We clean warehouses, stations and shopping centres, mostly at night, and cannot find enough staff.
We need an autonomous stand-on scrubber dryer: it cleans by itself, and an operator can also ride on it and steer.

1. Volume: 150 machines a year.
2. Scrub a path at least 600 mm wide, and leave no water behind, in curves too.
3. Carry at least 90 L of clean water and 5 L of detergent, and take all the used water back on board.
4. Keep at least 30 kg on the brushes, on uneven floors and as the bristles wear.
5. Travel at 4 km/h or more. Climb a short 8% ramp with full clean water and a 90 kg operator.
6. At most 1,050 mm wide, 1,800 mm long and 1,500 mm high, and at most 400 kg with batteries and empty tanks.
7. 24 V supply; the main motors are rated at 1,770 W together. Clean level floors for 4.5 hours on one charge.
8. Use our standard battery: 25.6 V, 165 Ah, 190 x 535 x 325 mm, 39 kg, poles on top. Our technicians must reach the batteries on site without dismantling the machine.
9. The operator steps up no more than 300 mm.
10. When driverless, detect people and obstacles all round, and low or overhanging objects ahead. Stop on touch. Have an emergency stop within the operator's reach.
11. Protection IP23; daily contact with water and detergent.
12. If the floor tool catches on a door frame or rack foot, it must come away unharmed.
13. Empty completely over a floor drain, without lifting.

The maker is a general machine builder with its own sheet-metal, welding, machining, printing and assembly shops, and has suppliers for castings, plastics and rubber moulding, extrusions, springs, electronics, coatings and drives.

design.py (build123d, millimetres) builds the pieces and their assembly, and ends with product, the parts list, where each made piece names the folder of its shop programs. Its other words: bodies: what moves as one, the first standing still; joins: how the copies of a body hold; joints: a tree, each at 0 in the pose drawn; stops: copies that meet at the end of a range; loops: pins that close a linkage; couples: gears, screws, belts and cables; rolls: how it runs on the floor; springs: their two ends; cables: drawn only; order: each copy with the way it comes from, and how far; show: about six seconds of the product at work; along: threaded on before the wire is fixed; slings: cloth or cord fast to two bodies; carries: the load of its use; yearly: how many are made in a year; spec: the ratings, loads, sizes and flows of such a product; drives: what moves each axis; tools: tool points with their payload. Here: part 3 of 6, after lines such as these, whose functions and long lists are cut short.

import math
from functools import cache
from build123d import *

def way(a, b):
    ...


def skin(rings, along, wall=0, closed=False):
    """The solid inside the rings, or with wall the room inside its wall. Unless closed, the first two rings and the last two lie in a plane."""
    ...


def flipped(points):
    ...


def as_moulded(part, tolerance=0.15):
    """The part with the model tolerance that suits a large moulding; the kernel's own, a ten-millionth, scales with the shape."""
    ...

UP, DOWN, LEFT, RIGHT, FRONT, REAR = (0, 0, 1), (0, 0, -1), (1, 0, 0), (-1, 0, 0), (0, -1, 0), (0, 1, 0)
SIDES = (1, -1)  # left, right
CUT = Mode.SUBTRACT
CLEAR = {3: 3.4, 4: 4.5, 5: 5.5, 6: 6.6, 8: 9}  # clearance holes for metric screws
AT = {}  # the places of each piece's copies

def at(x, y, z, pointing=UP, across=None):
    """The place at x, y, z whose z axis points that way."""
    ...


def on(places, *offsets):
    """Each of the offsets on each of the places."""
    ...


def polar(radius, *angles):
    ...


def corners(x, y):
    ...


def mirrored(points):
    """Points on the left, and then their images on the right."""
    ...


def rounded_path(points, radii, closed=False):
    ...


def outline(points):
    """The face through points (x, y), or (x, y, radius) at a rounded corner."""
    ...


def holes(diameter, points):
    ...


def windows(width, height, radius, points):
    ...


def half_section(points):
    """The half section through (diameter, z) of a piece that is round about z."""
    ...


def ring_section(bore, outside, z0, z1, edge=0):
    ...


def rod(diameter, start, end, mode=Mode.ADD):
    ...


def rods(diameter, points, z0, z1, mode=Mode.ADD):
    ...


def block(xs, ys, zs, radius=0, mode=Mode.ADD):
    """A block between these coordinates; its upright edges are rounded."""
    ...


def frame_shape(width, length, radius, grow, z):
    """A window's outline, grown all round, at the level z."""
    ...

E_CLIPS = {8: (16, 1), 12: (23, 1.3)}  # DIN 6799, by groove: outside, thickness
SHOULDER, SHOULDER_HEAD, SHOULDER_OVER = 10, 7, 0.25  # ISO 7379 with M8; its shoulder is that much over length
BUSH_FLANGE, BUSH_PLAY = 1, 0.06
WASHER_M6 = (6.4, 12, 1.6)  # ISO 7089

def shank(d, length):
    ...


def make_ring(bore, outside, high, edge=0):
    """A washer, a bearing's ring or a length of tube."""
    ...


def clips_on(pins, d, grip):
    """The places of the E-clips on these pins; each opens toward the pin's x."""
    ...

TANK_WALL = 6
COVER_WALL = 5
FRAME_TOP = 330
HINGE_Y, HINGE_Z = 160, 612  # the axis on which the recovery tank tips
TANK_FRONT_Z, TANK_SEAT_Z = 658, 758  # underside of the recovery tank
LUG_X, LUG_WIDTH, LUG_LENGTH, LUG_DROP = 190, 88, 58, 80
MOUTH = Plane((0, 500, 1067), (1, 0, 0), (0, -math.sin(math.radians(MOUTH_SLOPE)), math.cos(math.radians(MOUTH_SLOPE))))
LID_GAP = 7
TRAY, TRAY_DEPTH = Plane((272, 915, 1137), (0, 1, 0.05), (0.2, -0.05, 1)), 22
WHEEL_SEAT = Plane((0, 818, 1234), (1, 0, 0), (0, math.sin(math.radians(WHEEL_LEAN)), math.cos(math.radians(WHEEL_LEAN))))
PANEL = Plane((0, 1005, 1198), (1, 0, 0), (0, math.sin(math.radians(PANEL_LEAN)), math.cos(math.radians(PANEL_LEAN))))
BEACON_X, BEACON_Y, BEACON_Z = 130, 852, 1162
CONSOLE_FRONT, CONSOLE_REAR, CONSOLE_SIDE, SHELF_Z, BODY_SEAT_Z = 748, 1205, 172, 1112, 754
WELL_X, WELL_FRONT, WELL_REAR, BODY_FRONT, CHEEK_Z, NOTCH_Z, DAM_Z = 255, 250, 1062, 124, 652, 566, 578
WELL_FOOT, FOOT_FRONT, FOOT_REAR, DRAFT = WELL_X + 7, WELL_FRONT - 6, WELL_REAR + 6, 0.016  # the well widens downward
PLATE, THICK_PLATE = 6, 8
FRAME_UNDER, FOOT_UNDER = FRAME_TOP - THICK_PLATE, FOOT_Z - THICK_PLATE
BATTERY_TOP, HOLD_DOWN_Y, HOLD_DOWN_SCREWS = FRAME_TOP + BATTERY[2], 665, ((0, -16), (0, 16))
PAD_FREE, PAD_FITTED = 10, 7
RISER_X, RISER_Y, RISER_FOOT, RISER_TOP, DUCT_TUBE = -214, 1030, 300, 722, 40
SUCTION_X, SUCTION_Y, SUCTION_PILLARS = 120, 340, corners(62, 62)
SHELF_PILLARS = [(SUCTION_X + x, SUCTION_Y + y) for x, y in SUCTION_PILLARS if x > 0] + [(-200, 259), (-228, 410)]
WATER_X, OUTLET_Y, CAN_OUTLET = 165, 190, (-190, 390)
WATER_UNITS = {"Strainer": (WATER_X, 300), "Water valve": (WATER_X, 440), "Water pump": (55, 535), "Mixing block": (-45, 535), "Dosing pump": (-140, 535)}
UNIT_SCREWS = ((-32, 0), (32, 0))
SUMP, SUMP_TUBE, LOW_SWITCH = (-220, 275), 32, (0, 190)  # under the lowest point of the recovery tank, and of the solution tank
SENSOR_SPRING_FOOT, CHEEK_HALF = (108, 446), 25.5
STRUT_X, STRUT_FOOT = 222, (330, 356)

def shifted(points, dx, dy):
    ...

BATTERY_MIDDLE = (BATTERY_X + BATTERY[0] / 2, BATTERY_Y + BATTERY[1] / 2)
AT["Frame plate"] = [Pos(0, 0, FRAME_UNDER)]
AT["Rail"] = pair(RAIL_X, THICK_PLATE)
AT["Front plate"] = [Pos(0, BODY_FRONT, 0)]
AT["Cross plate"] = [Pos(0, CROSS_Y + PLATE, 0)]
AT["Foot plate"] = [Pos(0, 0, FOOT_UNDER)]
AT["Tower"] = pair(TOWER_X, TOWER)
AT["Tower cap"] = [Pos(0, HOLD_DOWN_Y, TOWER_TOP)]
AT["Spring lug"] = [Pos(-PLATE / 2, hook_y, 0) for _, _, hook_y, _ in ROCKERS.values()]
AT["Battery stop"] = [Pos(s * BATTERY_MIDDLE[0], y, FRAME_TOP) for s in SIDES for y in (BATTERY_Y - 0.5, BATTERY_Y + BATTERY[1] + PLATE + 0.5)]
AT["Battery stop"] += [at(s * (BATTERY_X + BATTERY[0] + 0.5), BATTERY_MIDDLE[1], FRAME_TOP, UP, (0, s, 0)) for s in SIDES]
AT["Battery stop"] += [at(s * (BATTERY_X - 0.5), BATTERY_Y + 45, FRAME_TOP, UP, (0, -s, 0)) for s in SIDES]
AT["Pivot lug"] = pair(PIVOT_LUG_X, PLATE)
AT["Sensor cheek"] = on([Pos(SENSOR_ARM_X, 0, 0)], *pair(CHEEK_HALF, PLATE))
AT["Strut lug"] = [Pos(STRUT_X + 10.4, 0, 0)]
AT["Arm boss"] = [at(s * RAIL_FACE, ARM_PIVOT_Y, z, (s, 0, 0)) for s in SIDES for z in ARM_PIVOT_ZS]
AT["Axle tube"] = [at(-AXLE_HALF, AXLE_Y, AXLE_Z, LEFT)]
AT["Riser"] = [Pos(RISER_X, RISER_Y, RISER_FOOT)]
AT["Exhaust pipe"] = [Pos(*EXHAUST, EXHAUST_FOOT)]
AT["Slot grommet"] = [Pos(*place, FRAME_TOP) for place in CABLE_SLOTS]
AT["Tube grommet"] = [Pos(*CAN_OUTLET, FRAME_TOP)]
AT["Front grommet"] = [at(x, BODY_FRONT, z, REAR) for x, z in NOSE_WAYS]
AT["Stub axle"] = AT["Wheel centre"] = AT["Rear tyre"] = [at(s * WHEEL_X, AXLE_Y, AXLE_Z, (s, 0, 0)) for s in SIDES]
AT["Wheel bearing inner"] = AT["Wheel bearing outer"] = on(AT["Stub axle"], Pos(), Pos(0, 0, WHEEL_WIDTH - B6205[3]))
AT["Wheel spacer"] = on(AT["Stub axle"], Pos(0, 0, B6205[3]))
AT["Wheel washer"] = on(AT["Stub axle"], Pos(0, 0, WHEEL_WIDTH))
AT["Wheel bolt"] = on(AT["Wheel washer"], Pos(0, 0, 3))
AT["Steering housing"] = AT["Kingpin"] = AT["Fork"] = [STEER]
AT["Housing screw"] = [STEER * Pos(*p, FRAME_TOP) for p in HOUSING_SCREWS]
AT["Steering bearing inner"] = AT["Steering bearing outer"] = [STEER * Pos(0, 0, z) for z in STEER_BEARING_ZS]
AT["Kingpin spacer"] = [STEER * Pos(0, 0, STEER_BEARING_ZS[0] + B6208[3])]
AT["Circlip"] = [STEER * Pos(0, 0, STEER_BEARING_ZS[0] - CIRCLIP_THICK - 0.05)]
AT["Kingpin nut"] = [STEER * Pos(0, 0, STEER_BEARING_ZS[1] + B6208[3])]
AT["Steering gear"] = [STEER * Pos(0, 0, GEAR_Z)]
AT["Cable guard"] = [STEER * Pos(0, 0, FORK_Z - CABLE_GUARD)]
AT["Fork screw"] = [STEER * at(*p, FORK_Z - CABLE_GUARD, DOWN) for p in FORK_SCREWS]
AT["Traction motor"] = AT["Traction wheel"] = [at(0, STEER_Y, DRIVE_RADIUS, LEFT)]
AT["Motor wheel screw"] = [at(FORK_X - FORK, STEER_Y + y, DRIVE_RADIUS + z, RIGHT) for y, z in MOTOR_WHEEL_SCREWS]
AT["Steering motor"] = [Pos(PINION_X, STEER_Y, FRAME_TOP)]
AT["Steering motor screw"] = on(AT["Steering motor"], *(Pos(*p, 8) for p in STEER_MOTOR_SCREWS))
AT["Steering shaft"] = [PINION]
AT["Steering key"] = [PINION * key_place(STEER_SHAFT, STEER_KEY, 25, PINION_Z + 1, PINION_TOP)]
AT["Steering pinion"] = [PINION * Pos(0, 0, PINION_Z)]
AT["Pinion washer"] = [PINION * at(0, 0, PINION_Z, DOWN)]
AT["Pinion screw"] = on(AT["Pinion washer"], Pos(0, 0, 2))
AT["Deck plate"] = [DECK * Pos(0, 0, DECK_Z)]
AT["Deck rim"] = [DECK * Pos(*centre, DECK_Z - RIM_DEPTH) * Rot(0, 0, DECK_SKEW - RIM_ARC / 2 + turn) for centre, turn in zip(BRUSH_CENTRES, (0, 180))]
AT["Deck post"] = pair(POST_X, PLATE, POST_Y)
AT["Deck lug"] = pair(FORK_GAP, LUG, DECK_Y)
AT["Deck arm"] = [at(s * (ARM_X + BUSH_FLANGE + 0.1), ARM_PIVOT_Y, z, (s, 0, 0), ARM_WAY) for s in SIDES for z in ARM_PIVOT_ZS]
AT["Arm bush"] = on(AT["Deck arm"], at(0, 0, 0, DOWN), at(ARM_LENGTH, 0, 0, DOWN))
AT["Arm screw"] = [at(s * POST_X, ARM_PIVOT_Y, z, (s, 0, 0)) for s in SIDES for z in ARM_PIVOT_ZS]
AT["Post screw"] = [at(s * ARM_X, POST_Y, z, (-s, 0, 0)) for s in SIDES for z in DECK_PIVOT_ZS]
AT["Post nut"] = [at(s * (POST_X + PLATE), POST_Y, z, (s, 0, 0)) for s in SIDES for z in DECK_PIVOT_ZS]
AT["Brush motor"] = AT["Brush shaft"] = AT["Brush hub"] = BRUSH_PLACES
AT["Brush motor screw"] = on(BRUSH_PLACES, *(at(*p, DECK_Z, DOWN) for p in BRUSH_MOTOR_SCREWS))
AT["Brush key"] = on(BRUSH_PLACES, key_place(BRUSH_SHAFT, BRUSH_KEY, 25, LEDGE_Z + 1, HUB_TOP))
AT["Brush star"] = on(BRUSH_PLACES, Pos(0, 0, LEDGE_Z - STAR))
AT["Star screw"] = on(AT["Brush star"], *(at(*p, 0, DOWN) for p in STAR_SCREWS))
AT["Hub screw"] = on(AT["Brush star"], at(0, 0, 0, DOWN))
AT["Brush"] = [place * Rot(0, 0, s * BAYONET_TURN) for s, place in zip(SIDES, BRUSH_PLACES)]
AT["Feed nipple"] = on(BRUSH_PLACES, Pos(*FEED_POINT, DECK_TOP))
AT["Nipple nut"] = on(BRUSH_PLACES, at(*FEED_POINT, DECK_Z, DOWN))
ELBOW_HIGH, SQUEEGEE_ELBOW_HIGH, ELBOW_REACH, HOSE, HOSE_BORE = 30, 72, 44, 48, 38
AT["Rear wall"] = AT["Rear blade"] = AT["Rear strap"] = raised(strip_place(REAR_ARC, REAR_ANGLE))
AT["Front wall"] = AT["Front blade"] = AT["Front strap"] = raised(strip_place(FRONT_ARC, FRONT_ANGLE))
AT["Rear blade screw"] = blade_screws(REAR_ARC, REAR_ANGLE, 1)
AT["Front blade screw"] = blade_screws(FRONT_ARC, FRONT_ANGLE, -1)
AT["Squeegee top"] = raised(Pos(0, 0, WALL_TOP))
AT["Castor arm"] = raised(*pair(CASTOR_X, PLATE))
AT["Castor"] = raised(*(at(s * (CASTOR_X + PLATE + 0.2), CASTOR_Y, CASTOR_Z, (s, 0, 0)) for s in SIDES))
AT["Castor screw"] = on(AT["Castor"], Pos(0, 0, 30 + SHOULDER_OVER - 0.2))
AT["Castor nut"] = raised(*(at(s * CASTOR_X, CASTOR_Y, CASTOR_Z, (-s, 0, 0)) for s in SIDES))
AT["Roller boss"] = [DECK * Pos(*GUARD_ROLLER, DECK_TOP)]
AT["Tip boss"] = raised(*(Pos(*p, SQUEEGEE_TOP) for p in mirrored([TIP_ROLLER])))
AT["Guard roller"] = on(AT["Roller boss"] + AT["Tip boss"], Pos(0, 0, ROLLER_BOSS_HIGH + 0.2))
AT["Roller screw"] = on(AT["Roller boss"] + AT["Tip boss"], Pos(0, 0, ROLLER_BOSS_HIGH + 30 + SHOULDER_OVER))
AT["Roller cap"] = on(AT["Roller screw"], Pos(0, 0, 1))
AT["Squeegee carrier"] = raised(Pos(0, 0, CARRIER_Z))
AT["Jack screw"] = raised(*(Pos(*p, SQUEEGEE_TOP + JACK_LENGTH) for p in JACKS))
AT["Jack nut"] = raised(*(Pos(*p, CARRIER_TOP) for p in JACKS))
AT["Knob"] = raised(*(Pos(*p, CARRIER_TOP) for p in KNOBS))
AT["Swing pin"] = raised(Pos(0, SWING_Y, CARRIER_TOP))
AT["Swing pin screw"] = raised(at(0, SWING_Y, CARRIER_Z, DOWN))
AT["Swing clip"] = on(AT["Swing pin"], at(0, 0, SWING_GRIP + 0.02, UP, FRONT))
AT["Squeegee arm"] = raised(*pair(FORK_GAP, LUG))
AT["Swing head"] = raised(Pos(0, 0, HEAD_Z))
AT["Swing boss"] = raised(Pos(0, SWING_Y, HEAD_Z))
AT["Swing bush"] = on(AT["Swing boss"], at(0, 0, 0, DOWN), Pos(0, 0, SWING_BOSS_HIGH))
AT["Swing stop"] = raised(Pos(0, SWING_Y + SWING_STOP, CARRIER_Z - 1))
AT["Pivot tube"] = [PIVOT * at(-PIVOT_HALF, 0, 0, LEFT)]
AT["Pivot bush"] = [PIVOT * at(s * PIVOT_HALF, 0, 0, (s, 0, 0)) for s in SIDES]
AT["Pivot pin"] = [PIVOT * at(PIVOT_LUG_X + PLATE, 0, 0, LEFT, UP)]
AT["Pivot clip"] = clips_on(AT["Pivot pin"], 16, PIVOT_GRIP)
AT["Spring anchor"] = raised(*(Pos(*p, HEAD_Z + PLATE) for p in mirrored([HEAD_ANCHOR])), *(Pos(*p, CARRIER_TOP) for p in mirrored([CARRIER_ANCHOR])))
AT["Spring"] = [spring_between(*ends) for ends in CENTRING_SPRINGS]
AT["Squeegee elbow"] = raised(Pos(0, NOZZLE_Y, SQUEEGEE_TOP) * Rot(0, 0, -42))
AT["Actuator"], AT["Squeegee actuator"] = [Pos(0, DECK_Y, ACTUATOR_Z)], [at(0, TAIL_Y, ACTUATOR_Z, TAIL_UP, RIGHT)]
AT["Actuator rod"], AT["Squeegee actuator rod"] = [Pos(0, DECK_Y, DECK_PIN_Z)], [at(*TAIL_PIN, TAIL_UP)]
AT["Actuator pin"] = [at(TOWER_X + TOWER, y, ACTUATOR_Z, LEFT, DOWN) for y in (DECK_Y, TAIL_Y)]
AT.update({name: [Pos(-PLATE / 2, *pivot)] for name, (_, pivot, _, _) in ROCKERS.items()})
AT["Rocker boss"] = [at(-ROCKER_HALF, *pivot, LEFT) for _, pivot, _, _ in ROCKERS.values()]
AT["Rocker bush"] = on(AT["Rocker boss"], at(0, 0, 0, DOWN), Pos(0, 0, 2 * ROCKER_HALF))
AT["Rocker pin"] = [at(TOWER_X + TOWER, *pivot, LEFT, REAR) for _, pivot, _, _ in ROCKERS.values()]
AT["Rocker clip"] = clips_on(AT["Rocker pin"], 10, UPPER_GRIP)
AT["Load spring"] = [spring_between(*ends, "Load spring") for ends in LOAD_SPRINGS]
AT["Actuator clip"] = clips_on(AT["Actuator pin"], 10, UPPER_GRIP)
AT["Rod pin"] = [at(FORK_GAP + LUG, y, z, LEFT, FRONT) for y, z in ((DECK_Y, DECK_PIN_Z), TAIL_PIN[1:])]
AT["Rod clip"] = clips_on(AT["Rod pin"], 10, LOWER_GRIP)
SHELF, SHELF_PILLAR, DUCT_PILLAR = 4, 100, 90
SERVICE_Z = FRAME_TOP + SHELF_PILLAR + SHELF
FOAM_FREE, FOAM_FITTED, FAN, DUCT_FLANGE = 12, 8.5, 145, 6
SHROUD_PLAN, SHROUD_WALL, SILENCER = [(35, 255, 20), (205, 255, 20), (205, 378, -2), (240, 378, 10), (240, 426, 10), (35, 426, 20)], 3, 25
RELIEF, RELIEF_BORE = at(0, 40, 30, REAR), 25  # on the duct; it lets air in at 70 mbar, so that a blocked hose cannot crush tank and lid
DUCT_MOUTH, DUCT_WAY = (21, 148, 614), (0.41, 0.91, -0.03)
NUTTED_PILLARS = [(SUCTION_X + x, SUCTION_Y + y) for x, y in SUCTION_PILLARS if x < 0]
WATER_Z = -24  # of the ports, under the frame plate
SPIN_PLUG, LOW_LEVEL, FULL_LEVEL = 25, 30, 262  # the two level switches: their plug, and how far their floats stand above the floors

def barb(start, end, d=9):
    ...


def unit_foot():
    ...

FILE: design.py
def make_strainer():
    with BuildPart() as strainer:
        unit_foot()
        block((-20, 20), (-24, 24), (-36, -3), 8)
        revolve(half_section([(0, -80), (40, -80, 10), (40, -36), (0, -36)]), Axis.Z)
        barb((0, -42), (0, 42))
    return strainer.part


def make_water_valve():
    with BuildPart() as valve:
        unit_foot()
        block((-16, 16), (-20, 20), (-36, -3), 4)
        rod(30, (0, 0, -36), (0, 0, -66))
        block((10, 24), (8, 20), (-60, -46))  # socket
        barb((0, -36), (0, 36))
    return valve.part


def make_pump(motor):
    with BuildPart() as pump:
        unit_foot()
        block((-24, 24), (-20, 22), (-50, -3), 5)
        rod(motor, (0, -20, -26), (0, -70, -26))
        block((-7, 7), (22, 28), (-16, -6))  # socket
        barb((-44, 12), (44, 12), motor / 5)
    return pump.part


def make_mixing_block():
    with BuildPart() as mixer:
        unit_foot()
        block((-20, 20), (-16, 22), (-36, -3), 4)
        for x in (10, -10):
            barb((x, 12), (x, 42), 8)
        barb((-40, 12), (40, 12), 8)
    return mixer.part


def make_tank_outlet():
    drop = FRAME_UNDER + WATER_Z - FRAME_TOP
    with BuildPart() as outlet:
        revolve(half_section([(0, drop - 8), (16, drop - 8), (16, -4), (32, -4), (32, 0), (20, 0), (20, TANK_WALL), (0, TANK_WALL)]), Axis.Z)
        rod(9, (0, 0, drop), (0, 30, drop))
        rod(10, (0, 0, drop - 4), (0, 0, TANK_WALL), CUT)
        rod(6, (0, 0, drop), (0, 30, drop), CUT)
    return outlet.part


def make_sump_valve():
    """Its barb stands up through the frame plate, and its outlet points to the floor."""
    with BuildPart() as valve:
        unit_foot()
        block((-22, 22), (-17, 17), (-58, -3), 6)
        block((-24, 24), (-52, -17), (-62, -12), 5)  # motor
        block((24, 30), (-42, -28), (-40, -28))  # socket
        rod(SUMP_TUBE - 6, (0, 0, -78), (0, 0, 30))
        rod(SUMP_TUBE - 10, (0, 0, -78), (0, 0, 30), CUT)
    return valve.part


def make_riser_seal():
    """The standpipe squeezes its 44 of foam by 10, and by 4 to 16 as the tanks' heights stray."""
    with BuildPart() as seal:
        revolve(half_section([(DUCT_TUBE, -20), (50, -20), (54, 0), (54, 44), (32, 44), (32, 0), (HOSE_BORE, 0), (HOSE_BORE, -18)]), Axis.Z)
    return seal.part


def make_level_switch(reach):
    """A float on a stem, in a polyethylene plug that is spin-welded into a tank's floor from below."""
    with BuildPart() as switch:
        revolve(half_section([(0, 6), (12, 6), (12, 0), (SPIN_PLUG, 0), (SPIN_PLUG, -12), (10, -12), (10, -reach - 30), (0, -reach - 30)]), Axis.Z)
        revolve(ring_section(10, SPIN_PLUG - 3, -reach - 12, 12 - reach, 2), Axis.Z)
    return switch.part


SUCTION = Pos(SUCTION_X, SUCTION_Y, SERVICE_Z)
AT["Battery"] = [Pos(s * BATTERY_MIDDLE[0], BATTERY_MIDDLE[1], FRAME_TOP) for s in SIDES]
AT["Hold-down"] = [Pos(0, HOLD_DOWN_Y, BATTERY_TOP + PAD_FITTED)]
AT["Battery pad"] = on(AT["Hold-down"], *(Pos(s * 96, 0, -PAD_FREE) for s in SIDES))
AT["Hold-down screw"] = on(AT["Hold-down"], *(Pos(*p, PLATE) for p in HOLD_DOWN_SCREWS))
AT["Shelf pillar"] = [Pos(*p, FRAME_TOP) for p in SHELF_PILLARS]
AT["Shelf"] = [Pos(0, 0, SERVICE_Z - SHELF)]
AT["Shelf screw"] = [Pos(*p, SERVICE_Z) for p in SHELF_PILLARS[2:]]
AT["Duct pillar"] = [SUCTION * Pos(*p, 0) for p in SUCTION_PILLARS]
AT["Pillar nut"] = [at(*p, SERVICE_Z - SHELF, DOWN) for p in NUTTED_PILLARS]
AT["Suction gasket"] = on([SUCTION], Pos(0, 0, FOAM_FITTED - FOAM_FREE), Pos(0, 0, DUCT_PILLAR - FOAM_FITTED))
AT["Suction motor"] = [SUCTION * Pos(0, 0, FOAM_FITTED)]
AT["Silencer"] = [SUCTION * Pos(0, 0, DUCT_PILLAR - FOAM_FITTED - SILENCER)]
AT["Exhaust shroud"] = [SUCTION]
AT["Suction duct"] = [SUCTION * Pos(0, 0, DUCT_PILLAR)]
AT["Relief valve"] = on(AT["Suction duct"], RELIEF)
AT["Duct washer"] = on(AT["Suction duct"], *(Pos(*p, DUCT_FLANGE) for p in SUCTION_PILLARS))
AT["Duct screw"] = on(AT["Duct washer"], Pos(0, 0, WASHER_M6[2]))
AT["Detergent can"] = [Pos(0, 0, SERVICE_Z)]
AT.update({name: [Pos(*place, FRAME_UNDER)] for name, place in WATER_UNITS.items()})
AT["Sump valve"] = [Pos(*SUMP, FRAME_UNDER) * Rot(0, 0, 90)]
AT["Water unit screw"] = on([AT[name][0] for name in (*WATER_UNITS, "Sump valve")], *(at(*p, -3, DOWN) for p in UNIT_SCREWS))
AT["Low level switch"] = [at(*LOW_SWITCH, FRAME_TOP, DOWN)]
AT["Tank outlet"] = [Pos(WATER_X, OUTLET_Y, FRAME_TOP)]
AT["Riser seal"] = [Pos(RISER_X, RISER_Y, RISER_TOP)]

# ---------------------------------------------------------------- power panel, on the rear wall of the well
POWER_PANEL, PANEL_STANDOFF = 3, 7
WELL_LEAN = (FOOT_REAR - WELL_REAR) / (BODY_SEAT_Z - FRAME_TOP)
POWER = at(0, FOOT_REAR + WELL_LEAN * FRAME_TOP, 0, (0, -1, -WELL_LEAN)) * Pos(0, 0, PANEL_STANDOFF + POWER_PANEL)
POWER_SCREWS = [(x, z) for x in (-168, 220) for z in (360, 624)]
# Bought units: middle, size, and the sockets on the face.
POWER_UNITS = {
    "Battery plug": ((185, 685), (60, 80, 26), [(14, 26), (-14, 26), (14, -26), (-14, -26)]),
    "Main fuse": ((95, 682), (40, 96, 30), [(0, 34), (0, -34)]),
    "Contactor": ((15, 685), (56, 70, 38), [(0, 22), (0, -22), (19, 0)]),
    "Fuse box": ((-100, 685), (120, 84, 32), [(-10, 28), (-40, 28), (30, 28), (44, -26), (22, -26), (0, -26), (-22, -26), (-44, -26), (10, 28), *((x, 1) for x in (44, -44, 22, 0, -22))]),
    "Traction driver": ((140, 560), (140, 100, 38), [(50, 34), (-50, 34), (0, -34), (-50, -34), (25, 34), (50, -34), (0, 0)]),
    "DC converter": ((10, 560), (70, 100, 30), [(15, -34), (-15, 34)]),
    "Brush driver": ((-100, 560), (116, 100, 38), [(0, 34), (36, 34), (-36, -34), (0, -34), (36, -34), (-20, 34)]),
    "Steering driver": ((-105, 425), (100, 80, 28), [(-30, 24), (30, 24), (0, -24), (30, -24)]),
    "Safety relay": ((-5, 425), (84, 90, 38), [(x, y) for y in (22, 0, -22) for x in (-27, -9, 9, 27)]),
}
SOCKET, SOCKET_HIGH = 15, 6
BOARD_MIDDLE, BOARD_SIZE, BOARD_THICK, BOARD_STANDOFF = (125, 425), (160, 100), 1.6, 10
BOARD_HOLES = corners(74, 44)
BOARD_PLUGS = {"supply": (-52, 38), "deck": (-26, 38), "squeegee": (0, 38), "beacons": (26, 38), "bus": (52, 38), "logic": (-70, 10), "sump": (48, 12)}
BOARD_PLUGS |= {"stop": (-55, -38), "pump": (-33, -38), "dosing": (-11, -38), "valve": (11, -38), "full": (33, -38), "sonar": (55, -38), "empty": (68, -14)}


def unit_screws(size):
    return [(0, s * (size[1] / 2 - 12)) for s in SIDES]


def corner_screws(size):
    return [(s * (size[0] / 2 - 6), s * (size[1] / 2 - 6)) for s in SIDES]


UNIT_FOOT, CLINCH_HOLE = 6, 5.4
POWER_UNIT_SCREWS = [p for middle, size, _ in POWER_UNITS.values() for p in shifted(corner_screws(size), *middle)]


def make_power_panel():
    with BuildPart() as panel:
        with BuildSketch():
            add(outline([(-180, 346, 10), (232, 346, 10), (232, 738, 10), (-180, 738, 10)]))
            holes(CLEAR[6], POWER_SCREWS)
            holes(CLINCH_HOLE, POWER_UNIT_SCREWS)
            holes(4.2, shifted(BOARD_HOLES, *BOARD_MIDDLE))
        extrude(amount=POWER_PANEL)
    return panel.part


def electrical_unit(size, sockets):
    """A bought electrical unit: base plate, case and sockets."""
    x, y, deep = size[0] / 2, size[1] / 2, size[2]
    with BuildPart() as unit:
        block((-x, x), (-y, y), (0, UNIT_FOOT), 3)
        block((2 - x, x - 2), (2 - y, y - 2), (UNIT_FOOT, deep), 5)
        chamfer(unit.faces().sort_by(Axis.Z)[-1].edges(), 1.5)
        rods(SOCKET, sockets, deep - 2, deep + SOCKET_HIGH)
    return unit.part


def make_power_unit(name):
    """It is screwed on from the front, so that it is changed with the panel in place."""
    _, size, sockets = POWER_UNITS[name]
    with BuildPart() as unit:
        add(electrical_unit(size, sockets))
        rods(CLEAR[4], corner_screws(size), 0, UNIT_FOOT, CUT)
        rods(9, corner_screws(size), UNIT_FOOT, size[2], CUT)
    return unit.part


def make_cleaning_board():
    with BuildPart() as board:
        with BuildSketch():
            RectangleRounded(*BOARD_SIZE, 3)
            holes(3.2, BOARD_HOLES)
        extrude(amount=BOARD_THICK)
    return board.part


AT["Power panel"] = [POWER * Pos(0, 0, -POWER_PANEL)]
AT["Power panel screw"] = [POWER * Pos(*p, 0) for p in POWER_SCREWS]
AT.update({name: [POWER * Pos(*middle, 0)] for name, (middle, _, _) in POWER_UNITS.items()})
AT["Power unit screw"] = [POWER * Pos(*p, UNIT_FOOT) for p in POWER_UNIT_SCREWS]
AT["Panel nut"] = [POWER * at(*p, -POWER_PANEL, DOWN) for p in POWER_UNIT_SCREWS]
AT["Board standoff"] = [POWER * Pos(*p, -POWER_PANEL) for p in shifted(BOARD_HOLES, *BOARD_MIDDLE)]
AT["Board screw"] = on(AT["Board standoff"], Pos(0, 0, BOARD_STANDOFF + BOARD_THICK))
AT["Cleaning board"] = [POWER * Pos(*BOARD_MIDDLE, BOARD_STANDOFF - POWER_PANEL)]

# ---------------------------------------------------------------- tank hinge, stay, lid and hoses
TANK_TIP, LID_OPEN = 60, 70
SLEEVE, SLEEVE_BORE, CHEEK_SLEEVE, SLEEVE_XS, LUG_SLEEVE = 25, 16.5, 60, (80, 240), 99
HINGE_GRIP = SLEEVE_XS[1] + CHEEK_SLEEVE - SLEEVE_XS[0] + 0.4
TANK_HINGE = Pos(0, HINGE_Y, HINGE_Z)
BUFFERS, STANDPIPE, DRAIN, DRAIN_SPIGOT = mirrored([(295, 960)]), 304, (-275, 1086, 792), 68

STRUT_SEAT = at(STRUT_X, 385.2, 682.5, (0, 0.203, -0.979), RIGHT)  # under the tank
STRUT_BRACKET, STRUT_DROP, STRUT_SCREWS = 4, 33, [(x, y) for x in (20, 62) for y in (28, -28)]  # they straddle the eye
STRUT_EYES = [(STRUT_X + 5.1, *STRUT_FOOT), tuple((STRUT_SEAT * Pos(-5.1, 0, STRUT_DROP)).position)]
STRUT_SHUT = math.dist(*STRUT_EYES)
STRUT_GRIP = 11 + THICK_PLATE
STRUT_STROKE = math.dist(STRUT_EYES[0], tuple((TANK_HINGE * Rot(TANK_TIP, 0, 0) * TANK_HINGE.inverse() * Pos(STRUT_EYES[1])).position)) - STRUT_SHUT
LID_HINGE_X, LID_HINGE_Y, LID_HINGE_Z, LEAF = 74, 238, 1008, 2.5
FIXED_LEAF_SCREWS, FIXED_LEAF_Z, LID_LEAF_SCREWS, LID_LEAF_Z = ((12, -30), (-12, -30)), -9, ((12, 30), (-12, 30)), 13
MOUTH_Y, MOUTH_SIZE, FLOAT_PLACE = 47, (190, 260, 30), (50, 30)  # on the floor under the lid; the float hangs away from the inlet
FLOAT_NECK = 114  # the ball shuts at a level of 931, which is 106 L, well below the standpipe and the mouth
# The drain hose leaves level with the rear of the floor, and runs off all but 27 L into a sink or a bucket. The floor falls toward the front;
# from its lowest point a spigot, a stretch hose and the sump valve empty the tank, sludge and rinse water too, over a floor drain.
SUMP_FLOOR, SUMP_SPIGOT = 662, 36
FULL_SWITCH = STRUT_SEAT * Pos(62, -68, 0)  # at 103 L it stops water and brushes, before the ball shuts
LID_ELBOW, CLIP_RISE, HOSE_RIB = (0, 585, 1178), 28, 5
LID_CLIP = at(0, 276, 1072, (0, -0.5, 0.866))
CLIP_SEAT, CLIP_WAY = flipped([tuple(TRAY.from_local_coords((20, 0, -TRAY_DEPTH))), tuple(TRAY.z_dir)])  # in the right tray
DRAIN_CLIP = at(*CLIP_SEAT, CLIP_WAY)
FILLER, FILLER_HOLE, FILLER_BEAD = at(276, 1222, 718.5, (0.08, 0.48, 0.88)), 80, -8.1


@cache
def make_cheek_sleeve():
    with BuildPart() as sleeve:
        revolve(ring_section(SLEEVE_BORE, SLEEVE, 0, CHEEK_SLEEVE, 0.5), Axis.Z)
    return sleeve.part


@cache
def make_lug_sleeve():
    with BuildPart() as sleeve:
        revolve(ring_section(SLEEVE_BORE, SLEEVE, 0, LUG_SLEEVE, 0.5), Axis.Z)
    return sleeve.part


def make_standpipe():
    with BuildPart() as standpipe:
        revolve(ring_section(DUCT_TUBE - 8, DUCT_TUBE, 0, STANDPIPE), Axis.Z)
    return standpipe.part


def make_drain_spigot():
    with BuildPart() as spigot:
        revolve(ring_section(DUCT_TUBE - 8, DUCT_TUBE, 0, DRAIN_SPIGOT), Axis.Z)
    return spigot.part


@cache
def make_buffer():
    with BuildPart() as buffer:
        revolve(half_section([*shank(6, 10), (30, 0), (28, TANK_SEAT_Z - BODY_SEAT_Z), (0, TANK_SEAT_Z - BODY_SEAT_Z)]), Axis.Z)
    return buffer.part


def make_strut_bracket():
    t, end = STRUT_BRACKET, STRUT_DROP + 14
    with BuildPart() as bracket:
        with BuildSketch(Plane.XZ):
            add(outline([(74, 0), (74, t), (t, t, t), (t, end), (0, end), (0, 0, 2 * t)]))
        extrude(amount=40, both=True)
        fillet(bracket.faces().sort_by(Axis.Z)[-1].edges().filter_by(Axis.X), 30)
        rods(CLEAR[6], STRUT_SCREWS, 0, t, CUT)
        rod(8.2, (0, 0, STRUT_DROP), (t, 0, STRUT_DROP), CUT)
    return bracket.part


def strut_eye():
    rod(20, (-5, 0, 0), (5, 0, 0))
    rod(SHOULDER + 0.05, (-5, 0, 0), (5, 0, 0), CUT)


def make_strut_tube():
    end = STRUT_SHUT - 40
    with BuildPart() as tube:
        revolve(half_section([(0, 8), (8, 8), (8, 24), (18, 28), (18, end), (8.05, end), (8.05, end - 12), (14.05, end - 12), (14.05, 34), (0, 34)]), Axis.Z)
        strut_eye()
    return tube.part


def make_strut_rod():
    piston = 52 + STRUT_STROKE
    with BuildPart() as piston_rod:
        revolve(half_section([(0, 8), (8, 8), (8, piston), (14, piston), (14, piston + 8), (0, piston + 8)]), Axis.Z)
        strut_eye()
    return piston_rod.part


@cache
def make_fixed_leaf():
    with BuildPart() as leaf:
        block((-20, 20), (-40, 5), (FIXED_LEAF_Z, FIXED_LEAF_Z + LEAF), 4)
        for x0, x1 in ((-20, -10.1), (10.1, 20)):
            rod(10, (x0, 0, 0), (x1, 0, 0))
            block((x0 + 1, x1 - 1), (-4, 3), (FIXED_LEAF_Z + LEAF, 0))
        rod(5, (-20, 0, 0), (20, 0, 0))
        rods(CLEAR[6], FIXED_LEAF_SCREWS, FIXED_LEAF_Z, 0, CUT)
    return leaf.part


@cache
def make_lid_leaf():
    nose = 180 - math.degrees(math.asin((FIXED_LEAF_Z + LEAF) / 11)) - LID_OPEN  # it meets the fixed leaf when the lid is open
    with BuildPart() as leaf:
        block((-20, 20), (4, 40), (LID_LEAF_Z - LEAF, LID_LEAF_Z), 4)
        rod(10, (-10, 0, 0), (10, 0, 0))
        extrude(Plane.YZ * outline([(0, 0), (4, -1), (11, LID_LEAF_Z - LEAF), (4, LID_LEAF_Z - LEAF), *polar(11, nose - 25, nose)]), 10, both=True)
        rod(5.05, (-10, 0, 0), (10, 0, 0), CUT)
        rods(CLEAR[6], LID_LEAF_SCREWS, 0, LID_LEAF_Z, CUT)
    return leaf.part


def make_mouth_seal():
    shape = lambda grow, z: frame_shape(*MOUTH_SIZE, grow, z)
    with BuildPart() as seal:
        extrude(shape(14, 0), LID_GAP + 2.5)
        extrude(shape(0, -TANK_WALL), TANK_WALL)
        extrude(shape(5, -TANK_WALL - 2), 2)
        extrude(shape(-2, -TANK_WALL - 2), 20, mode=CUT)
    return seal.part


def make_float_cage():
    spigot = [(34, -COVER_WALL - 6), (DUCT_TUBE - 2, -COVER_WALL - 6), (DUCT_TUBE + 1, -COVER_WALL - 0.6), (DUCT_TUBE - 0.1, -COVER_WALL - 0.2), (DUCT_TUBE - 0.1, 0)]
    basket = [(d, FLOAT_NECK + z, *blend) for d, z, *blend in [(46, 0), (72, 0), (72, 120, 8), (0, 120), (0, 117), (66, 117, 5), (66, 14), (34, 4)]]
    with BuildPart() as cage:
        revolve(half_section([*spigot, (72, 0), (72, 4), (46, 8), *basket]), Axis.Z)
        with Locations((0, 0, FLOAT_NECK + 65)):
            with PolarLocations(35, 10):
                Box(12, 10, 84, mode=CUT)
    return cage.part


def make_float_ball():
    with BuildPart() as ball:
        Sphere(30)
    return ball.part


def make_hose_clip(foot, wall, mouth=0):
    """A ring on a stem, open at the top if the hose is to be pulled out; its collar reaches foot below the origin, and its barb snaps through the wall."""
    under = -foot - wall - 0.2
    with BuildPart() as clip:
        add(at(0, 6, CLIP_RISE, FRONT) * make_ring(HOSE + 0.6, HOSE + 4, 12))
        if mouth:
            block((-mouth / 2, mouth / 2), (-7, 7), (CLIP_RISE, CLIP_RISE + HOSE), mode=CUT)
        revolve(half_section([(0, under - 6), (6, under - 6), (8.8, under - 0.6), (8.8, under), (7.9, under), (7.9, -foot), (12, -foot), (12, 3), (0, 3)]), Axis.Z)
        block((-0.8, 0.8), (-5, 5), (under - 6, -foot), mode=CUT)
    return clip.part


def ribbed_hose(path, bore):
    """A wire-wound hose along the path."""
    count = 2 * round(path.length / HOSE_RIB / 2)
    frames = [Plane(at(*path.position_at(k / count), path.tangent_at(k / count))) for k in range(count + 1)]
    outside = [Edge.make_circle(HOSE / 2 - 1.6 * (k % 2), frame) for k, frame in enumerate(frames)]
    inside = [Edge.make_circle(bore / 2, frame) for frame in frames[:-1:2] + frames[-1:]]
    circles = outside + inside[::-1]
    return Solid(Shell([Face.make_surface_from_curves(a, b) for a, b in zip(circles, circles[1:] + circles[:1])]))


def point(place, x=0, y=0, z=0):
    return tuple((place * Pos(x, y, z)).position)


LID_CUFF = Pos(LID_ELBOW) * at(0, -ELBOW_REACH, ELBOW_HIGH, FRONT)
DUCT_CUFF = at(*DUCT_MOUTH, -Vector(DUCT_WAY)) * Pos(0, 0, -22)
DRAIN_PLUG = DRAIN_CLIP * at(0, -42, CLIP_RISE + 3, REAR)


def make_suction_hose():
    over_lid = [point(LID_CUFF, z=24), point(LID_CUFF, z=58), (0, 385, 1163), point(LID_CLIP, 0, 50, CLIP_RISE), point(LID_CLIP, 0, -50, CLIP_RISE)]
    down_front = [(0, 126, 962), (0, 78, 850), (-4, 76, 690), point(DUCT_CUFF, z=80), point(DUCT_CUFF, z=24)]
    with BuildPart() as hose:
        add(ribbed_hose(rounded_path(over_lid + down_front, (0, 55, 400, 400, 300, 200, 200, 100, 34, 0)), DUCT_TUBE), clean=False)
    return hose.part


def make_drain_hose():
    x, y, z = DRAIN
    path = [(x, y + DRAIN_SPIGOT - 20, z), (x, y + DRAIN_SPIGOT + 50, z), (x, 1130, 1182), (x, 1034, 1192), point(DRAIN_PLUG, z=70), point(DRAIN_PLUG, z=12)]
    with BuildPart() as hose:
        add(ribbed_hose(rounded_path(path, (0, 36, 60, 60, 36, 0)), HOSE_BORE), clean=False)
    return hose.part


def make_sump_spigot():
    with BuildPart() as spigot:
        revolve(ring_section(SUMP_TUBE - 6, SUMP_TUBE, 0, SUMP_SPIGOT), Axis.Z)
    return spigot.part


def make_hose_clamp():
    with BuildPart() as clamp:
        revolve(ring_section(HOSE - 0.2, HOSE + 1.4, 0, 9), Axis.Z)
        rod(8, (-9, HOSE / 2 + 4.2, 4.5), (9, HOSE / 2 + 4.2, 4.5))  # worm
    return clamp.part


def make_drain_plug():
    with BuildPart() as plug:
        revolve(half_section([(0, 0), (52, 0, 3), (52, 26), (HOSE - 0.8, 26), (HOSE - 0.8, 12), (0, 12)]), Axis.Z)
    return plug.part


def make_filler_cap():
    shaft = FILLER_HOLE - 0.2
    spigot = [(74, FILLER_BEAD - 8), (FILLER_HOLE - 3, FILLER_BEAD - 8), (FILLER_HOLE + 1.2, FILLER_BEAD - 1), (shaft, FILLER_BEAD), (shaft, 3)]
    with BuildPart() as cap:
        revolve(half_section([*spigot, (116, 3), (114, 20, 5), (96, 20), (92, 12), (0, 12), (0, 8), (74, 8)]), Axis.Z)
        block((-9, 9), (-48, 48), (12, 24), 6)
    return cap.part


AT["Cheek sleeve"] = [TANK_HINGE * at(s * x, 0, 0, (s, 0, 0)) for s in SIDES for x in SLEEVE_XS]
AT["Lug sleeve"] = [TANK_HINGE * at(s * LUG_X - LUG_SLEEVE / 2, 0, 0, LEFT) for s in SIDES]
AT["Hinge pin"] = [TANK_HINGE * at(s * (SLEEVE_XS[1] + CHEEK_SLEEVE), 0, 0, (s, 0, 0), DOWN) for s in SIDES]
AT["Hinge clip"] = clips_on(AT["Hinge pin"], 16, HINGE_GRIP)
AT["Hinge cap"] = on(AT["Hinge pin"], Pos(0, 0, 0.2))
AT["Tank buffer"] = [Pos(*p, BODY_SEAT_Z) for p in BUFFERS]
AT["Standpipe"] = [Pos(RISER_X, RISER_Y, TANK_SEAT_Z - 2)]
AT["Drain spigot"] = [at(*DRAIN, REAR)]
AT["Sump spigot"] = [at(*SUMP, SUMP_FLOOR + TANK_WALL - 3, DOWN)]
AT["Full level switch"] = [FULL_SWITCH]
AT["Strut bracket"] = [STRUT_SEAT]
AT["Strut bracket screw"] = [STRUT_SEAT * Pos(*p, STRUT_BRACKET) for p in STRUT_SCREWS]
AT["Strut rod"] = [at(*STRUT_EYES[0], way(*STRUT_EYES))]
AT["Strut tube"] = [at(*STRUT_EYES[1], way(*STRUT_EYES[::-1]))]
AT["Strut screw"] = [at(STRUT_X + 10 + SHOULDER_OVER, *STRUT_EYES[1][1:], LEFT)]
AT["Strut pin"] = [at(STRUT_X - 0.2, *STRUT_FOOT, RIGHT, FRONT)]  # it draws out inward, so that the strut is changed with the tanks in place
AT["Strut clip"] = clips_on(AT["Strut pin"], 10, STRUT_GRIP)
AT["Strut nut"] = [at(STRUT_X - STRUT_BRACKET, *STRUT_EYES[1][1:], RIGHT)]
AT["Fixed leaf"] = AT["Lid leaf"] = [Pos(s * LID_HINGE_X, LID_HINGE_Y, LID_HINGE_Z) for s in SIDES]
LEDGE_INSERTS = on(AT["Fixed leaf"], *(Pos(*p, FIXED_LEAF_Z) for p in FIXED_LEAF_SCREWS))
AT["Tank insert"] = LEDGE_INSERTS
AT["Strut insert"] = AT["Strut boss"] = [STRUT_SEAT * Pos(*p, 0) for p in STRUT_SCREWS]
AT["Lid insert"] = on(AT["Lid leaf"], *(at(*p, LID_LEAF_Z, DOWN) for p in LID_LEAF_SCREWS))
AT["Fixed leaf screw"] = on(LEDGE_INSERTS, Pos(0, 0, LEAF))
AT["Lid leaf screw"] = on(AT["Lid insert"], Pos(0, 0, LEAF))
AT["Mouth seal"] = [MOUTH.location * Pos(0, MOUTH_Y, 0)]
AT["Float cage"] = [MOUTH.location * at(*FLOAT_PLACE, LID_GAP, DOWN)]
AT["Float ball"] = on(AT["Float cage"], Pos(0, 0, FLOAT_NECK + 87))
AT["Lid elbow"] = [Pos(LID_ELBOW)]
AT["Hose cuff"] = [LID_CUFF, DUCT_CUFF]
AT["Hose clip"] = [LID_CLIP]
AT["Drain clip"] = [DRAIN_CLIP * Pos(0, 0, 3)]
AT["Hose clamp"] = [at(*DRAIN, REAR) * Pos(0, 0, DRAIN_SPIGOT - 14)]
AT["Drain plug"] = [DRAIN_PLUG]
AT["Filler cap"] = [FILLER]

# ---------------------------------------------------------------- console and hand wheel
NECK, NECK_HIGH, NECK_SPIGOT, NECK_DROP, NECK_SCREWS, NECK_SINK = 86, 20, 49.6, 32, polar(34, 45, 135, 225, 315), 7
HUB_Z, WHEEL_Z, WHEEL_WEB, WHEEL_SCREWS, HUB_BORE = NECK_HIGH + 3, 62, 20, corners(36, 38), 18
WHEEL_RIM_LINE = [(0, -62, 70), (92, -106, 38), (140, -50, 50), (145, 30, 60), (104, 104, 42), (0, 72, 70)]  # x, y, blend
WHEEL_GRIP, WHEEL_WELL, CABLE_GROOVE = 28, 46, 4
HUB_FLUTE, HUB_FLUTES = 16, polar(69, 45, 135, 225, 315)
SHAFT_BORE, SHAFT_FLANGE, SHAFT_FLANGE_Z, HUB_RECESS, HUB_SCREWS = 8, 44, HUB_Z + 10, 78, polar(16, 90, 210, 330)
# A pin in the hub meets two in the neck, so that the wheel stops well inside one turn of its sensor; a felt washer holds it where it is left
WHEEL_LOCK, LOCK_RADIUS, LOCK_PIN, LOCK_SUNK, FELT = 150, 30, (6, 20), 11, (26, 42, 4)
LOCK_ANGLE = WHEEL_LOCK + 2 * math.degrees(math.asin(LOCK_PIN[0] / 2 / LOCK_RADIUS))
HUB_STOP, *NECK_STOPS = polar(LOCK_RADIUS, 90, 90 + LOCK_ANGLE, 90 - LOCK_ANGLE)
THUMB_BUTTONS, BUTTON_Z, BUTTON_HOLE, BUTTON_RIM = mirrored([(88, -93)]), WHEEL_Z + 26, 12, 16  # the left one drives forward, the right one back
BUTTON_WAY = [(0, 0), (20, -58), (62, -89), THUMB_BUTTONS[0]]  # a groove under the wheel
SHAFT_GROOVE, SENSOR_SCREWS, RING_MAGNET = -NECK_DROP - BUSH_FLANGE - 0.3, ((18, 0), (-18, 0)), (12, 18, 4)
SHAFT_END = SHAFT_GROOVE - E_CLIPS[12][1] - 3
SCREEN_PLATE, SCREEN_PLATE_SCREWS, SCREEN_SCREWS, SCREEN_WINDOW = 2, corners(110, 64), corners(88, 40), (198, 116, 12)
SCREEN_GASKET, SCREEN_LIFT = 3, 2  # the plate stands on its inserts, and squeezes the gasket to their height
SCREEN_SEAT = PANEL.location * Pos(0, 3, 0)
SCREEN = SCREEN_SEAT * Pos(0, 0, SCREEN_LIFT)
DOOR, DOOR_SHEET, DOOR_SCREWS, DOOR_WINDOW = at(0, CONSOLE_REAR, 935, REAR, RIGHT), 2, corners(117, 120), (210, 230, 14)
DOOR_UNITS = {
    "Computer": ((0, 42), (170, 120, 46), [(60, 36), (20, 36), (-20, 36), (-60, 36), (60, -36), (0, -20), (-60, -36)]),
    "Ethernet switch": ((34, -66), (130, 70, 28), [(48, 8), (24, 8), (-24, 8), (-48, 8), (0, 0)]),
}
CONSOLE_SLOT = at(0, 1065.1, 797, (0, -0.957, -0.289))
# Two steel plates clamp the whole of the console's foot to the tank, and take the rider's pull on the wheel into its walls
CONSOLE_FEET, CONSOLE_FOOT, CONSOLE_FOOT_BOLTS = mirrored([(80, 1142)]), (144, 100, 5), corners(52, 40)
CONSOLE_BOLTS = [p for foot in CONSOLE_FEET for p in shifted(CONSOLE_FOOT_BOLTS, *foot)]
CHARGE_PLACE, CHARGE_THREAD = (-68, -66), 40  # on the door
CONTROLS = {"Stop button": 0, "Key switch": -88, "Selector": 88}
CONTROLS_Y, CONTROL_HOLE = 1156, 22.5


def make_wheel_neck():
    outside = [(NECK_SPIGOT - 2, -NECK_DROP), (NECK_SPIGOT, 1 - NECK_DROP), (NECK_SPIGOT, 0), (NECK, 0), (NECK, NECK_HIGH - 1), (NECK - 2, NECK_HIGH)]
    with BuildPart() as neck:
        revolve(half_section([(18, -NECK_DROP), *outside, (18, NECK_HIGH)]), Axis.Z)
        rods(CLEAR[6], NECK_SCREWS, 0, NECK_HIGH, CUT)
        rods(11, NECK_SCREWS, NECK_HIGH - NECK_SINK, NECK_HIGH, CUT)
        rods(4, SENSOR_SCREWS, -NECK_DROP, 10 - NECK_DROP, CUT)
        rods(LOCK_PIN[0], NECK_STOPS, NECK_HIGH - LOCK_SUNK, NECK_HIGH, CUT)
    return neck.part


def make_wheel_shaft():
    shaft, pilot, seat, far, tip = 15.98, HUB_BORE - 0.04, RING_MAGNET[0] - 0.05, SHAFT_GROOVE - E_CLIPS[12][1] - 0.05, SHAFT_END - RING_MAGNET[2]
    foot = [(SHAFT_BORE, tip), (seat, tip), (seat, SHAFT_END), (shaft - 1.6, SHAFT_END), (shaft, SHAFT_END + 0.8), (shaft, far), (12, far), (12, SHAFT_GROOVE), (shaft, SHAFT_GROOVE)]
    collar = [(shaft, NECK_HIGH + BUSH_FLANGE), (24, NECK_HIGH + BUSH_FLANGE), (24, HUB_Z), (SHAFT_FLANGE, HUB_Z), (SHAFT_FLANGE, SHAFT_FLANGE_Z)]
    head = [(pilot, SHAFT_FLANGE_Z), (pilot, SHAFT_FLANGE_Z + 11), (pilot - 2, SHAFT_FLANGE_Z + 12), (SHAFT_BORE, SHAFT_FLANGE_Z + 12)]
    with BuildPart() as spindle:
        revolve(half_section(foot + collar + head), Axis.Z)
        rods(5, HUB_SCREWS, HUB_Z, SHAFT_FLANGE_Z, CUT)
    return spindle.part


def make_wheel_hub():
    recess = [(HUB_BORE, SHAFT_FLANGE_Z), (HUB_RECESS, SHAFT_FLANGE_Z), (HUB_RECESS, HUB_Z)]
    with BuildPart() as hub:
        revolve(half_section([*recess, (116, HUB_Z, 10), (138, WHEEL_Z - 8), (138, WHEEL_Z), (HUB_BORE, WHEEL_Z)]), Axis.Z)
        rods(5, WHEEL_SCREWS, WHEEL_Z - 12, WHEEL_Z, CUT)
        rods(CLEAR[5], HUB_SCREWS, SHAFT_FLANGE_Z, WHEEL_Z, CUT)
        rods(LOCK_PIN[0], [HUB_STOP], SHAFT_FLANGE_Z, SHAFT_FLANGE_Z + LOCK_SUNK, CUT)
        rods(HUB_FLUTE, HUB_FLUTES, HUB_Z, WHEEL_Z, CUT)
    return hub.part


def wheel_rim():
    line, rings = WHEEL_RIM_LINE + flipped(WHEEL_RIM_LINE[1:-1])[::-1], []
    for before, (x, y, blend), after in zip(line[-1:] + line, line, line[1:] + line[:1]):
        coming, going = Vector(x - before[0], y - before[1]).normalized(), Vector(after[0] - x, after[1] - y).normalized()
        out = (coming + going).cross(Vector(UP)) * WHEEL_GRIP / (coming + going).length ** 2
        rings.append((blend, [(x + s * out.X, y + s * out.Y, WHEEL_Z + 0.5 + z) for s, z in ((1, -4), (1, WHEEL_GRIP), (-1, WHEEL_GRIP), (-1, -4))]))
    return skin(rings, [13] * 4, closed=True)


def make_hand_wheel():
    spokes = [(70, -92), (60, -46, 14), (64, -26, 5), (136, -46), (139, -28), (66, -6, 5), (66, 8, 5), (138, 30), (131, 48), (64, 28, 5), (58, 52, 14), (68, 91)]
    with BuildPart() as wheel:
        extrude(Pos(0, 0, WHEEL_Z + WHEEL_WEB) * outline([(0, -68), *spokes, (0, 78), *flipped(spokes)[::-1]]), WHEEL_GRIP, dir=DOWN)
        rods(CLEAR[5], WHEEL_SCREWS, 0, WHEEL_Z + WHEEL_WEB, CUT)
        add(wheel_rim(), clean=False)
        split(bisect_by=Plane.XY.offset(WHEEL_Z))  # flat below
        grooves = [Face(rounded_path(line, (0, 20, 20, 0)).offset_2d(CABLE_GROOVE / 2)) for line in (BUTTON_WAY, flipped(BUTTON_WAY))]
        add([Solid.extrude(Pos(0, 0, WHEEL_Z - 1) * groove, (0, 0, CABLE_GROOVE + 1)) for groove in grooves], mode=CUT, clean=False)
        bore_out([(Pos(0, 0, WHEEL_Z + WHEEL_WEB), WHEEL_WELL, WHEEL_WEB + 1)] + upright_holes(BUTTON_HOLE, THUMB_BUTTONS, WHEEL_Z - 1, BUTTON_Z))
        bore_out(upright_holes(BUTTON_RIM + 0.4, THUMB_BUTTONS, BUTTON_Z, WHEEL_Z + WHEEL_GRIP))
    return as_moulded(wheel.part, 0.02)


@cache
def make_thumb_button():
    """The rim takes the thumb's push; the barrel is potted in epoxy, which holds and seals it in the printed hole."""
    barrel = BUTTON_HOLE - 0.2
    with BuildPart() as button:
        revolve(half_section([(0, -14), (barrel - 1, -14), (barrel, -13), (barrel, 0), (BUTTON_RIM, 0), (BUTTON_RIM, 2, 1), (11, 2), (11, 5.5, 3), (0, 5.5)]), Axis.Z)
    return button.part


def make_wheel_plate():
    with BuildPart() as plate:
        with BuildSketch():
            add(outline(mirrored([(40, -48, 6), (54, -30, 8), (54, 30, 8), (40, 50, 6)])))
            holes(CLEAR[5], WHEEL_SCREWS)
        extrude(amount=1.5)
    return plate.part


def make_angle_sensor():
    with BuildPart() as sensor:
        revolve(half_section([(26, 0), (46, 0), (46, 14), (SHAFT_BORE, 14), (SHAFT_BORE, 11), (26, 11)]), Axis.Z)
        rod(10, (0, 14, 14), (0, 14, 22))  # socket
        rods(CLEAR[4], SENSOR_SCREWS, 0, 14, CUT)
    return sensor.part


def make_screen_plate():
    with BuildPart() as plate:
        with BuildSketch():
            RectangleRounded(244, 152, 12)
            windows(167, 101, 2, [(0, 0)])
            holes(CLEAR[6], SCREEN_PLATE_SCREWS)
            holes(CLEAR[4], SCREEN_SCREWS)
        extrude(amount=SCREEN_PLATE)
    return plate.part


def make_screen_gasket():
    with BuildPart() as gasket:
        extrude(frame_shape(*SCREEN_WINDOW, 6, -SCREEN_GASKET), SCREEN_GASKET)
        extrude(frame_shape(*SCREEN_WINDOW, 0, -SCREEN_GASKET), SCREEN_GASKET, mode=CUT)
    return gasket.part


def make_screen_case():
    with BuildPart() as case:
        block((-96, 96), (-60, 60), (0, 8), 8)
        block((-83, 83), (-50, 50), (-26, 0), 3)
        block((-84, 84), (-50, 50), (6, 8), 2, CUT)
        rod(SOCKET, (0, 20, -26), (0, 20, -32))
        rods(4, SCREEN_SCREWS, 0, 7, CUT)
    return case.part


def make_screen_glass():
    with BuildPart() as glass:
        block((-82.5, 82.5), (-48.5, 48.5), (6, 8), 2)
    return glass.part


def make_console_door():
    with BuildPart() as door:
        with BuildSketch():
            RectangleRounded(256, 266, 12)
            holes(CLEAR[6], DOOR_SCREWS)
            holes(CLEAR[4], [p for middle, size, _ in DOOR_UNITS.values() for p in shifted(unit_screws(size), *middle)])
            holes(CHARGE_THREAD + 0.5, [CHARGE_PLACE])
            windows(24, 5, 2, [(x, s * 109) for s in SIDES for x in range(-80, 81, 32)])
        extrude(amount=DOOR_SHEET)
    return door.part


@cache
def make_console_foot_plate():
    with BuildPart() as plate:
        with BuildSketch():
            RectangleRounded(*CONSOLE_FOOT[:2], 8)
            holes(CLEAR[8], CONSOLE_FOOT_BOLTS)
        extrude(amount=CONSOLE_FOOT[2])
    return plate.part


def make_charge_socket():
    with BuildPart() as inlet:
        revolve(half_section([(0, -46), (36, -46), (36, -18), (CHARGE_THREAD, -17), (CHARGE_THREAD, 0), (56, 0), (56, 5), (48, 6), (48, 14), (52, 14), (52, 22, 4), (0, 22)]), Axis.Z)
        rod(8, (-12, 27, 12), (12, 27, 12))  # hinge of its cap
    return inlet.part


def make_door_unit(name):
    _, size, sockets = DOOR_UNITS[name]
    with BuildPart() as unit:
        add(electrical_unit(size, sockets))
        rods(4, unit_screws(size), 0, 10, CUT)
    return unit.part


def panel_stem():
    """The M22 stem and contact block of a device for a 22.5 hole."""
    revolve(half_section([(0, -46), (19, -46), (19, -18), (22, -17), (22, 0), (0, 0)]), Axis.Z)


@cache
def make_beacon():
    with BuildPart() as beacon:
        revolve(half_section([(0, 0), (50, 0), (50, 1.5), (62, 1.5), (62, 14), (60, 14), (58, 76, 26), (0, 76)]), Axis.Z)
        rods(4, polar(30.4, *range(5, 360, 12)), 18, 76, CUT)  # flutes of the lens
        panel_stem()
    return beacon.part


def make_stop_button():
    with BuildPart() as button:
        revolve(half_section([(0, 0), (44, 0), (44, 3), (28, 5), (28, 20), (40, 22), (40, 36, 7), (0, 38)]), Axis.Z)
        panel_stem()
    return button.part


def make_turn_switch(grip):
    with BuildPart() as switch:
        revolve(half_section([(0, 0), (30, 0), (29, 14, 2), (0, 14)]), Axis.Z)
        block((-grip / 2, grip / 2), (-13, 13), (14, 24 + 40 / grip), 0.4 * grip)
        panel_stem()
    return switch.part

WHEEL = WHEEL_SEAT.location
AT["Wheel neck"] = AT["Wheel shaft"] = AT["Wheel hub"] = AT["Hand wheel"] = [WHEEL]
AT["Neck bush"] = on([WHEEL], Pos(0, 0, NECK_HIGH), at(0, 0, -NECK_DROP, DOWN))
AT["Neck screw"] = [WHEEL * Pos(*p, NECK_HIGH - NECK_SINK) for p in NECK_SCREWS]
AT["Shaft clip"] = [WHEEL * Pos(0, 0, SHAFT_GROOVE - E_CLIPS[12][1] - 0.02)]
AT["Magnet"] = [WHEEL * at(0, 0, SHAFT_END, DOWN)]
AT["Friction washer"] = [WHEEL * Pos(0, 0, NECK_HIGH)]
AT["Wheel stop"] = on([WHEEL], *(at(*p, NECK_HIGH - LOCK_SUNK) for p in NECK_STOPS), at(*HUB_STOP, SHAFT_FLANGE_Z + LOCK_SUNK, DOWN))
AT["Wheel hub screw"] = [WHEEL * Pos(*p, WHEEL_Z) for p in HUB_SCREWS]
AT["Thumb button"] = [WHEEL * Pos(*p, BUTTON_Z) for p in THUMB_BUTTONS]
AT["Angle sensor"] = [WHEEL * at(0, 0, -NECK_DROP, DOWN)]
AT["Angle sensor screw"] = on(AT["Angle sensor"], *(Pos(*p, 14) for p in SENSOR_SCREWS))
AT["Wheel plate"] = [WHEEL * Pos(0, 0, WHEEL_Z + WHEEL_WEB)]
AT["Hand wheel screw"] = on(AT["Wheel plate"], *(Pos(*p, 1.5) for p in WHEEL_SCREWS))
AT["Screen plate"] = AT["Screen gasket"] = [SCREEN]
AT["Screen case"] = AT["Screen glass"] = [SCREEN * Pos(0, 0, SCREEN_PLATE)]
AT["Screen screw"] = [SCREEN * at(*p, 0, DOWN) for p in SCREEN_SCREWS]
AT["Screen plate screw"] = [SCREEN * Pos(*p, SCREEN_PLATE) for p in SCREEN_PLATE_SCREWS]
AT["Console door"] = [DOOR]
AT["Door screw"] = [DOOR * Pos(*p, DOOR_SHEET) for p in DOOR_SCREWS]
AT.update({name: [DOOR * at(*middle, 0, DOWN, RIGHT)] for name, (middle, _, _) in DOOR_UNITS.items()})
AT["Door unit screw"] = [AT[name][0] * at(*p, -DOOR_SHEET, DOWN) for name, (_, size, _) in DOOR_UNITS.items() for p in unit_screws(size)]
AT["Charge socket"] = [DOOR * Pos(*CHARGE_PLACE, DOOR_SHEET)]
AT["Socket nut"] = [DOOR * at(*CHARGE_PLACE, 0, DOWN)]
AT["Console insert"] = on([WHEEL], *(Pos(*p, 0) for p in NECK_SCREWS)) + on([SCREEN], *(Pos(*p, 0) for p in SCREEN_PLATE_SCREWS)) + on([DOOR], *(Pos(*p, 0) for p in DOOR_SCREWS))
AT["Beacon"] = [Pos(s * BEACON_X, BEACON_Y, BEACON_Z) for s in SIDES]
AT.update({name: [Pos(x, CONTROLS_Y, SHELF_Z)] for name, x in CONTROLS.items()})
PANEL_DEVICES = AT["Beacon"] + [AT[name][0] for name in CONTROLS]
AT["Device nut"] = on(PANEL_DEVICES, at(0, 0, -COVER_WALL, DOWN))
AT["Console foot plate"] = [Pos(*p, BODY_SEAT_Z + COVER_WALL) for p in CONSOLE_FEET]
AT["Console bolt"] = on(AT["Console foot plate"], *(Pos(*p, CONSOLE_FOOT[2]) for p in CONSOLE_FOOT_BOLTS))
AT["Console grommet"] = [CONSOLE_SLOT]

# ---------------------------------------------------------------- 3D lidars and their brackets
HOOD, HOOD_WALL, HOOD_SCREWS = (103, 90, 82), 2.5, ((44, 84), (-44, 84))  # from the middle of the hood's lower front edge
LIDAR, LIDAR_SET_BACK, LIDAR_SCREWS, LIDAR_SOCKET = (97, 64, 63), 8, [(x, y) for x in (36, -36) for y in (20, 60)], (0, 60)
LIDAR_WINDOW, WINDOW_Z = (52, 54), 34
CRADLE, CRADLE_HALF = 3, 54.5
UPPER_SENSOR, LOWER_SENSOR = Pos(-135, 4, 582), Pos(0, 20, 103)
CRADLE_ROLLER, CRADLE_GRIP = (72, 96), 2 * (CRADLE_HALF + CRADLE) + 0.5
ARM_PLATE, ARM_FACE, ARM_FOOT, RIB_HALF, SENSOR_SPRING_HEAD = 4, 12, 428, CHEEK_HALF + PLATE + 0.5, (46, 548)
ARM_TOP = UPPER_SENSOR.position.Z - CRADLE
ARM_SLOT, SLOT_Z, SLOT_DEPTH = 86, 415, 106
SADDLE_Z, SADDLE_SCREWS, SADDLE_BASE = 489, ((-21, 0), (13, 0)), 7
SENSOR_GRIP = 2 * (RIB_HALF + ARM_PLATE) + 0.5
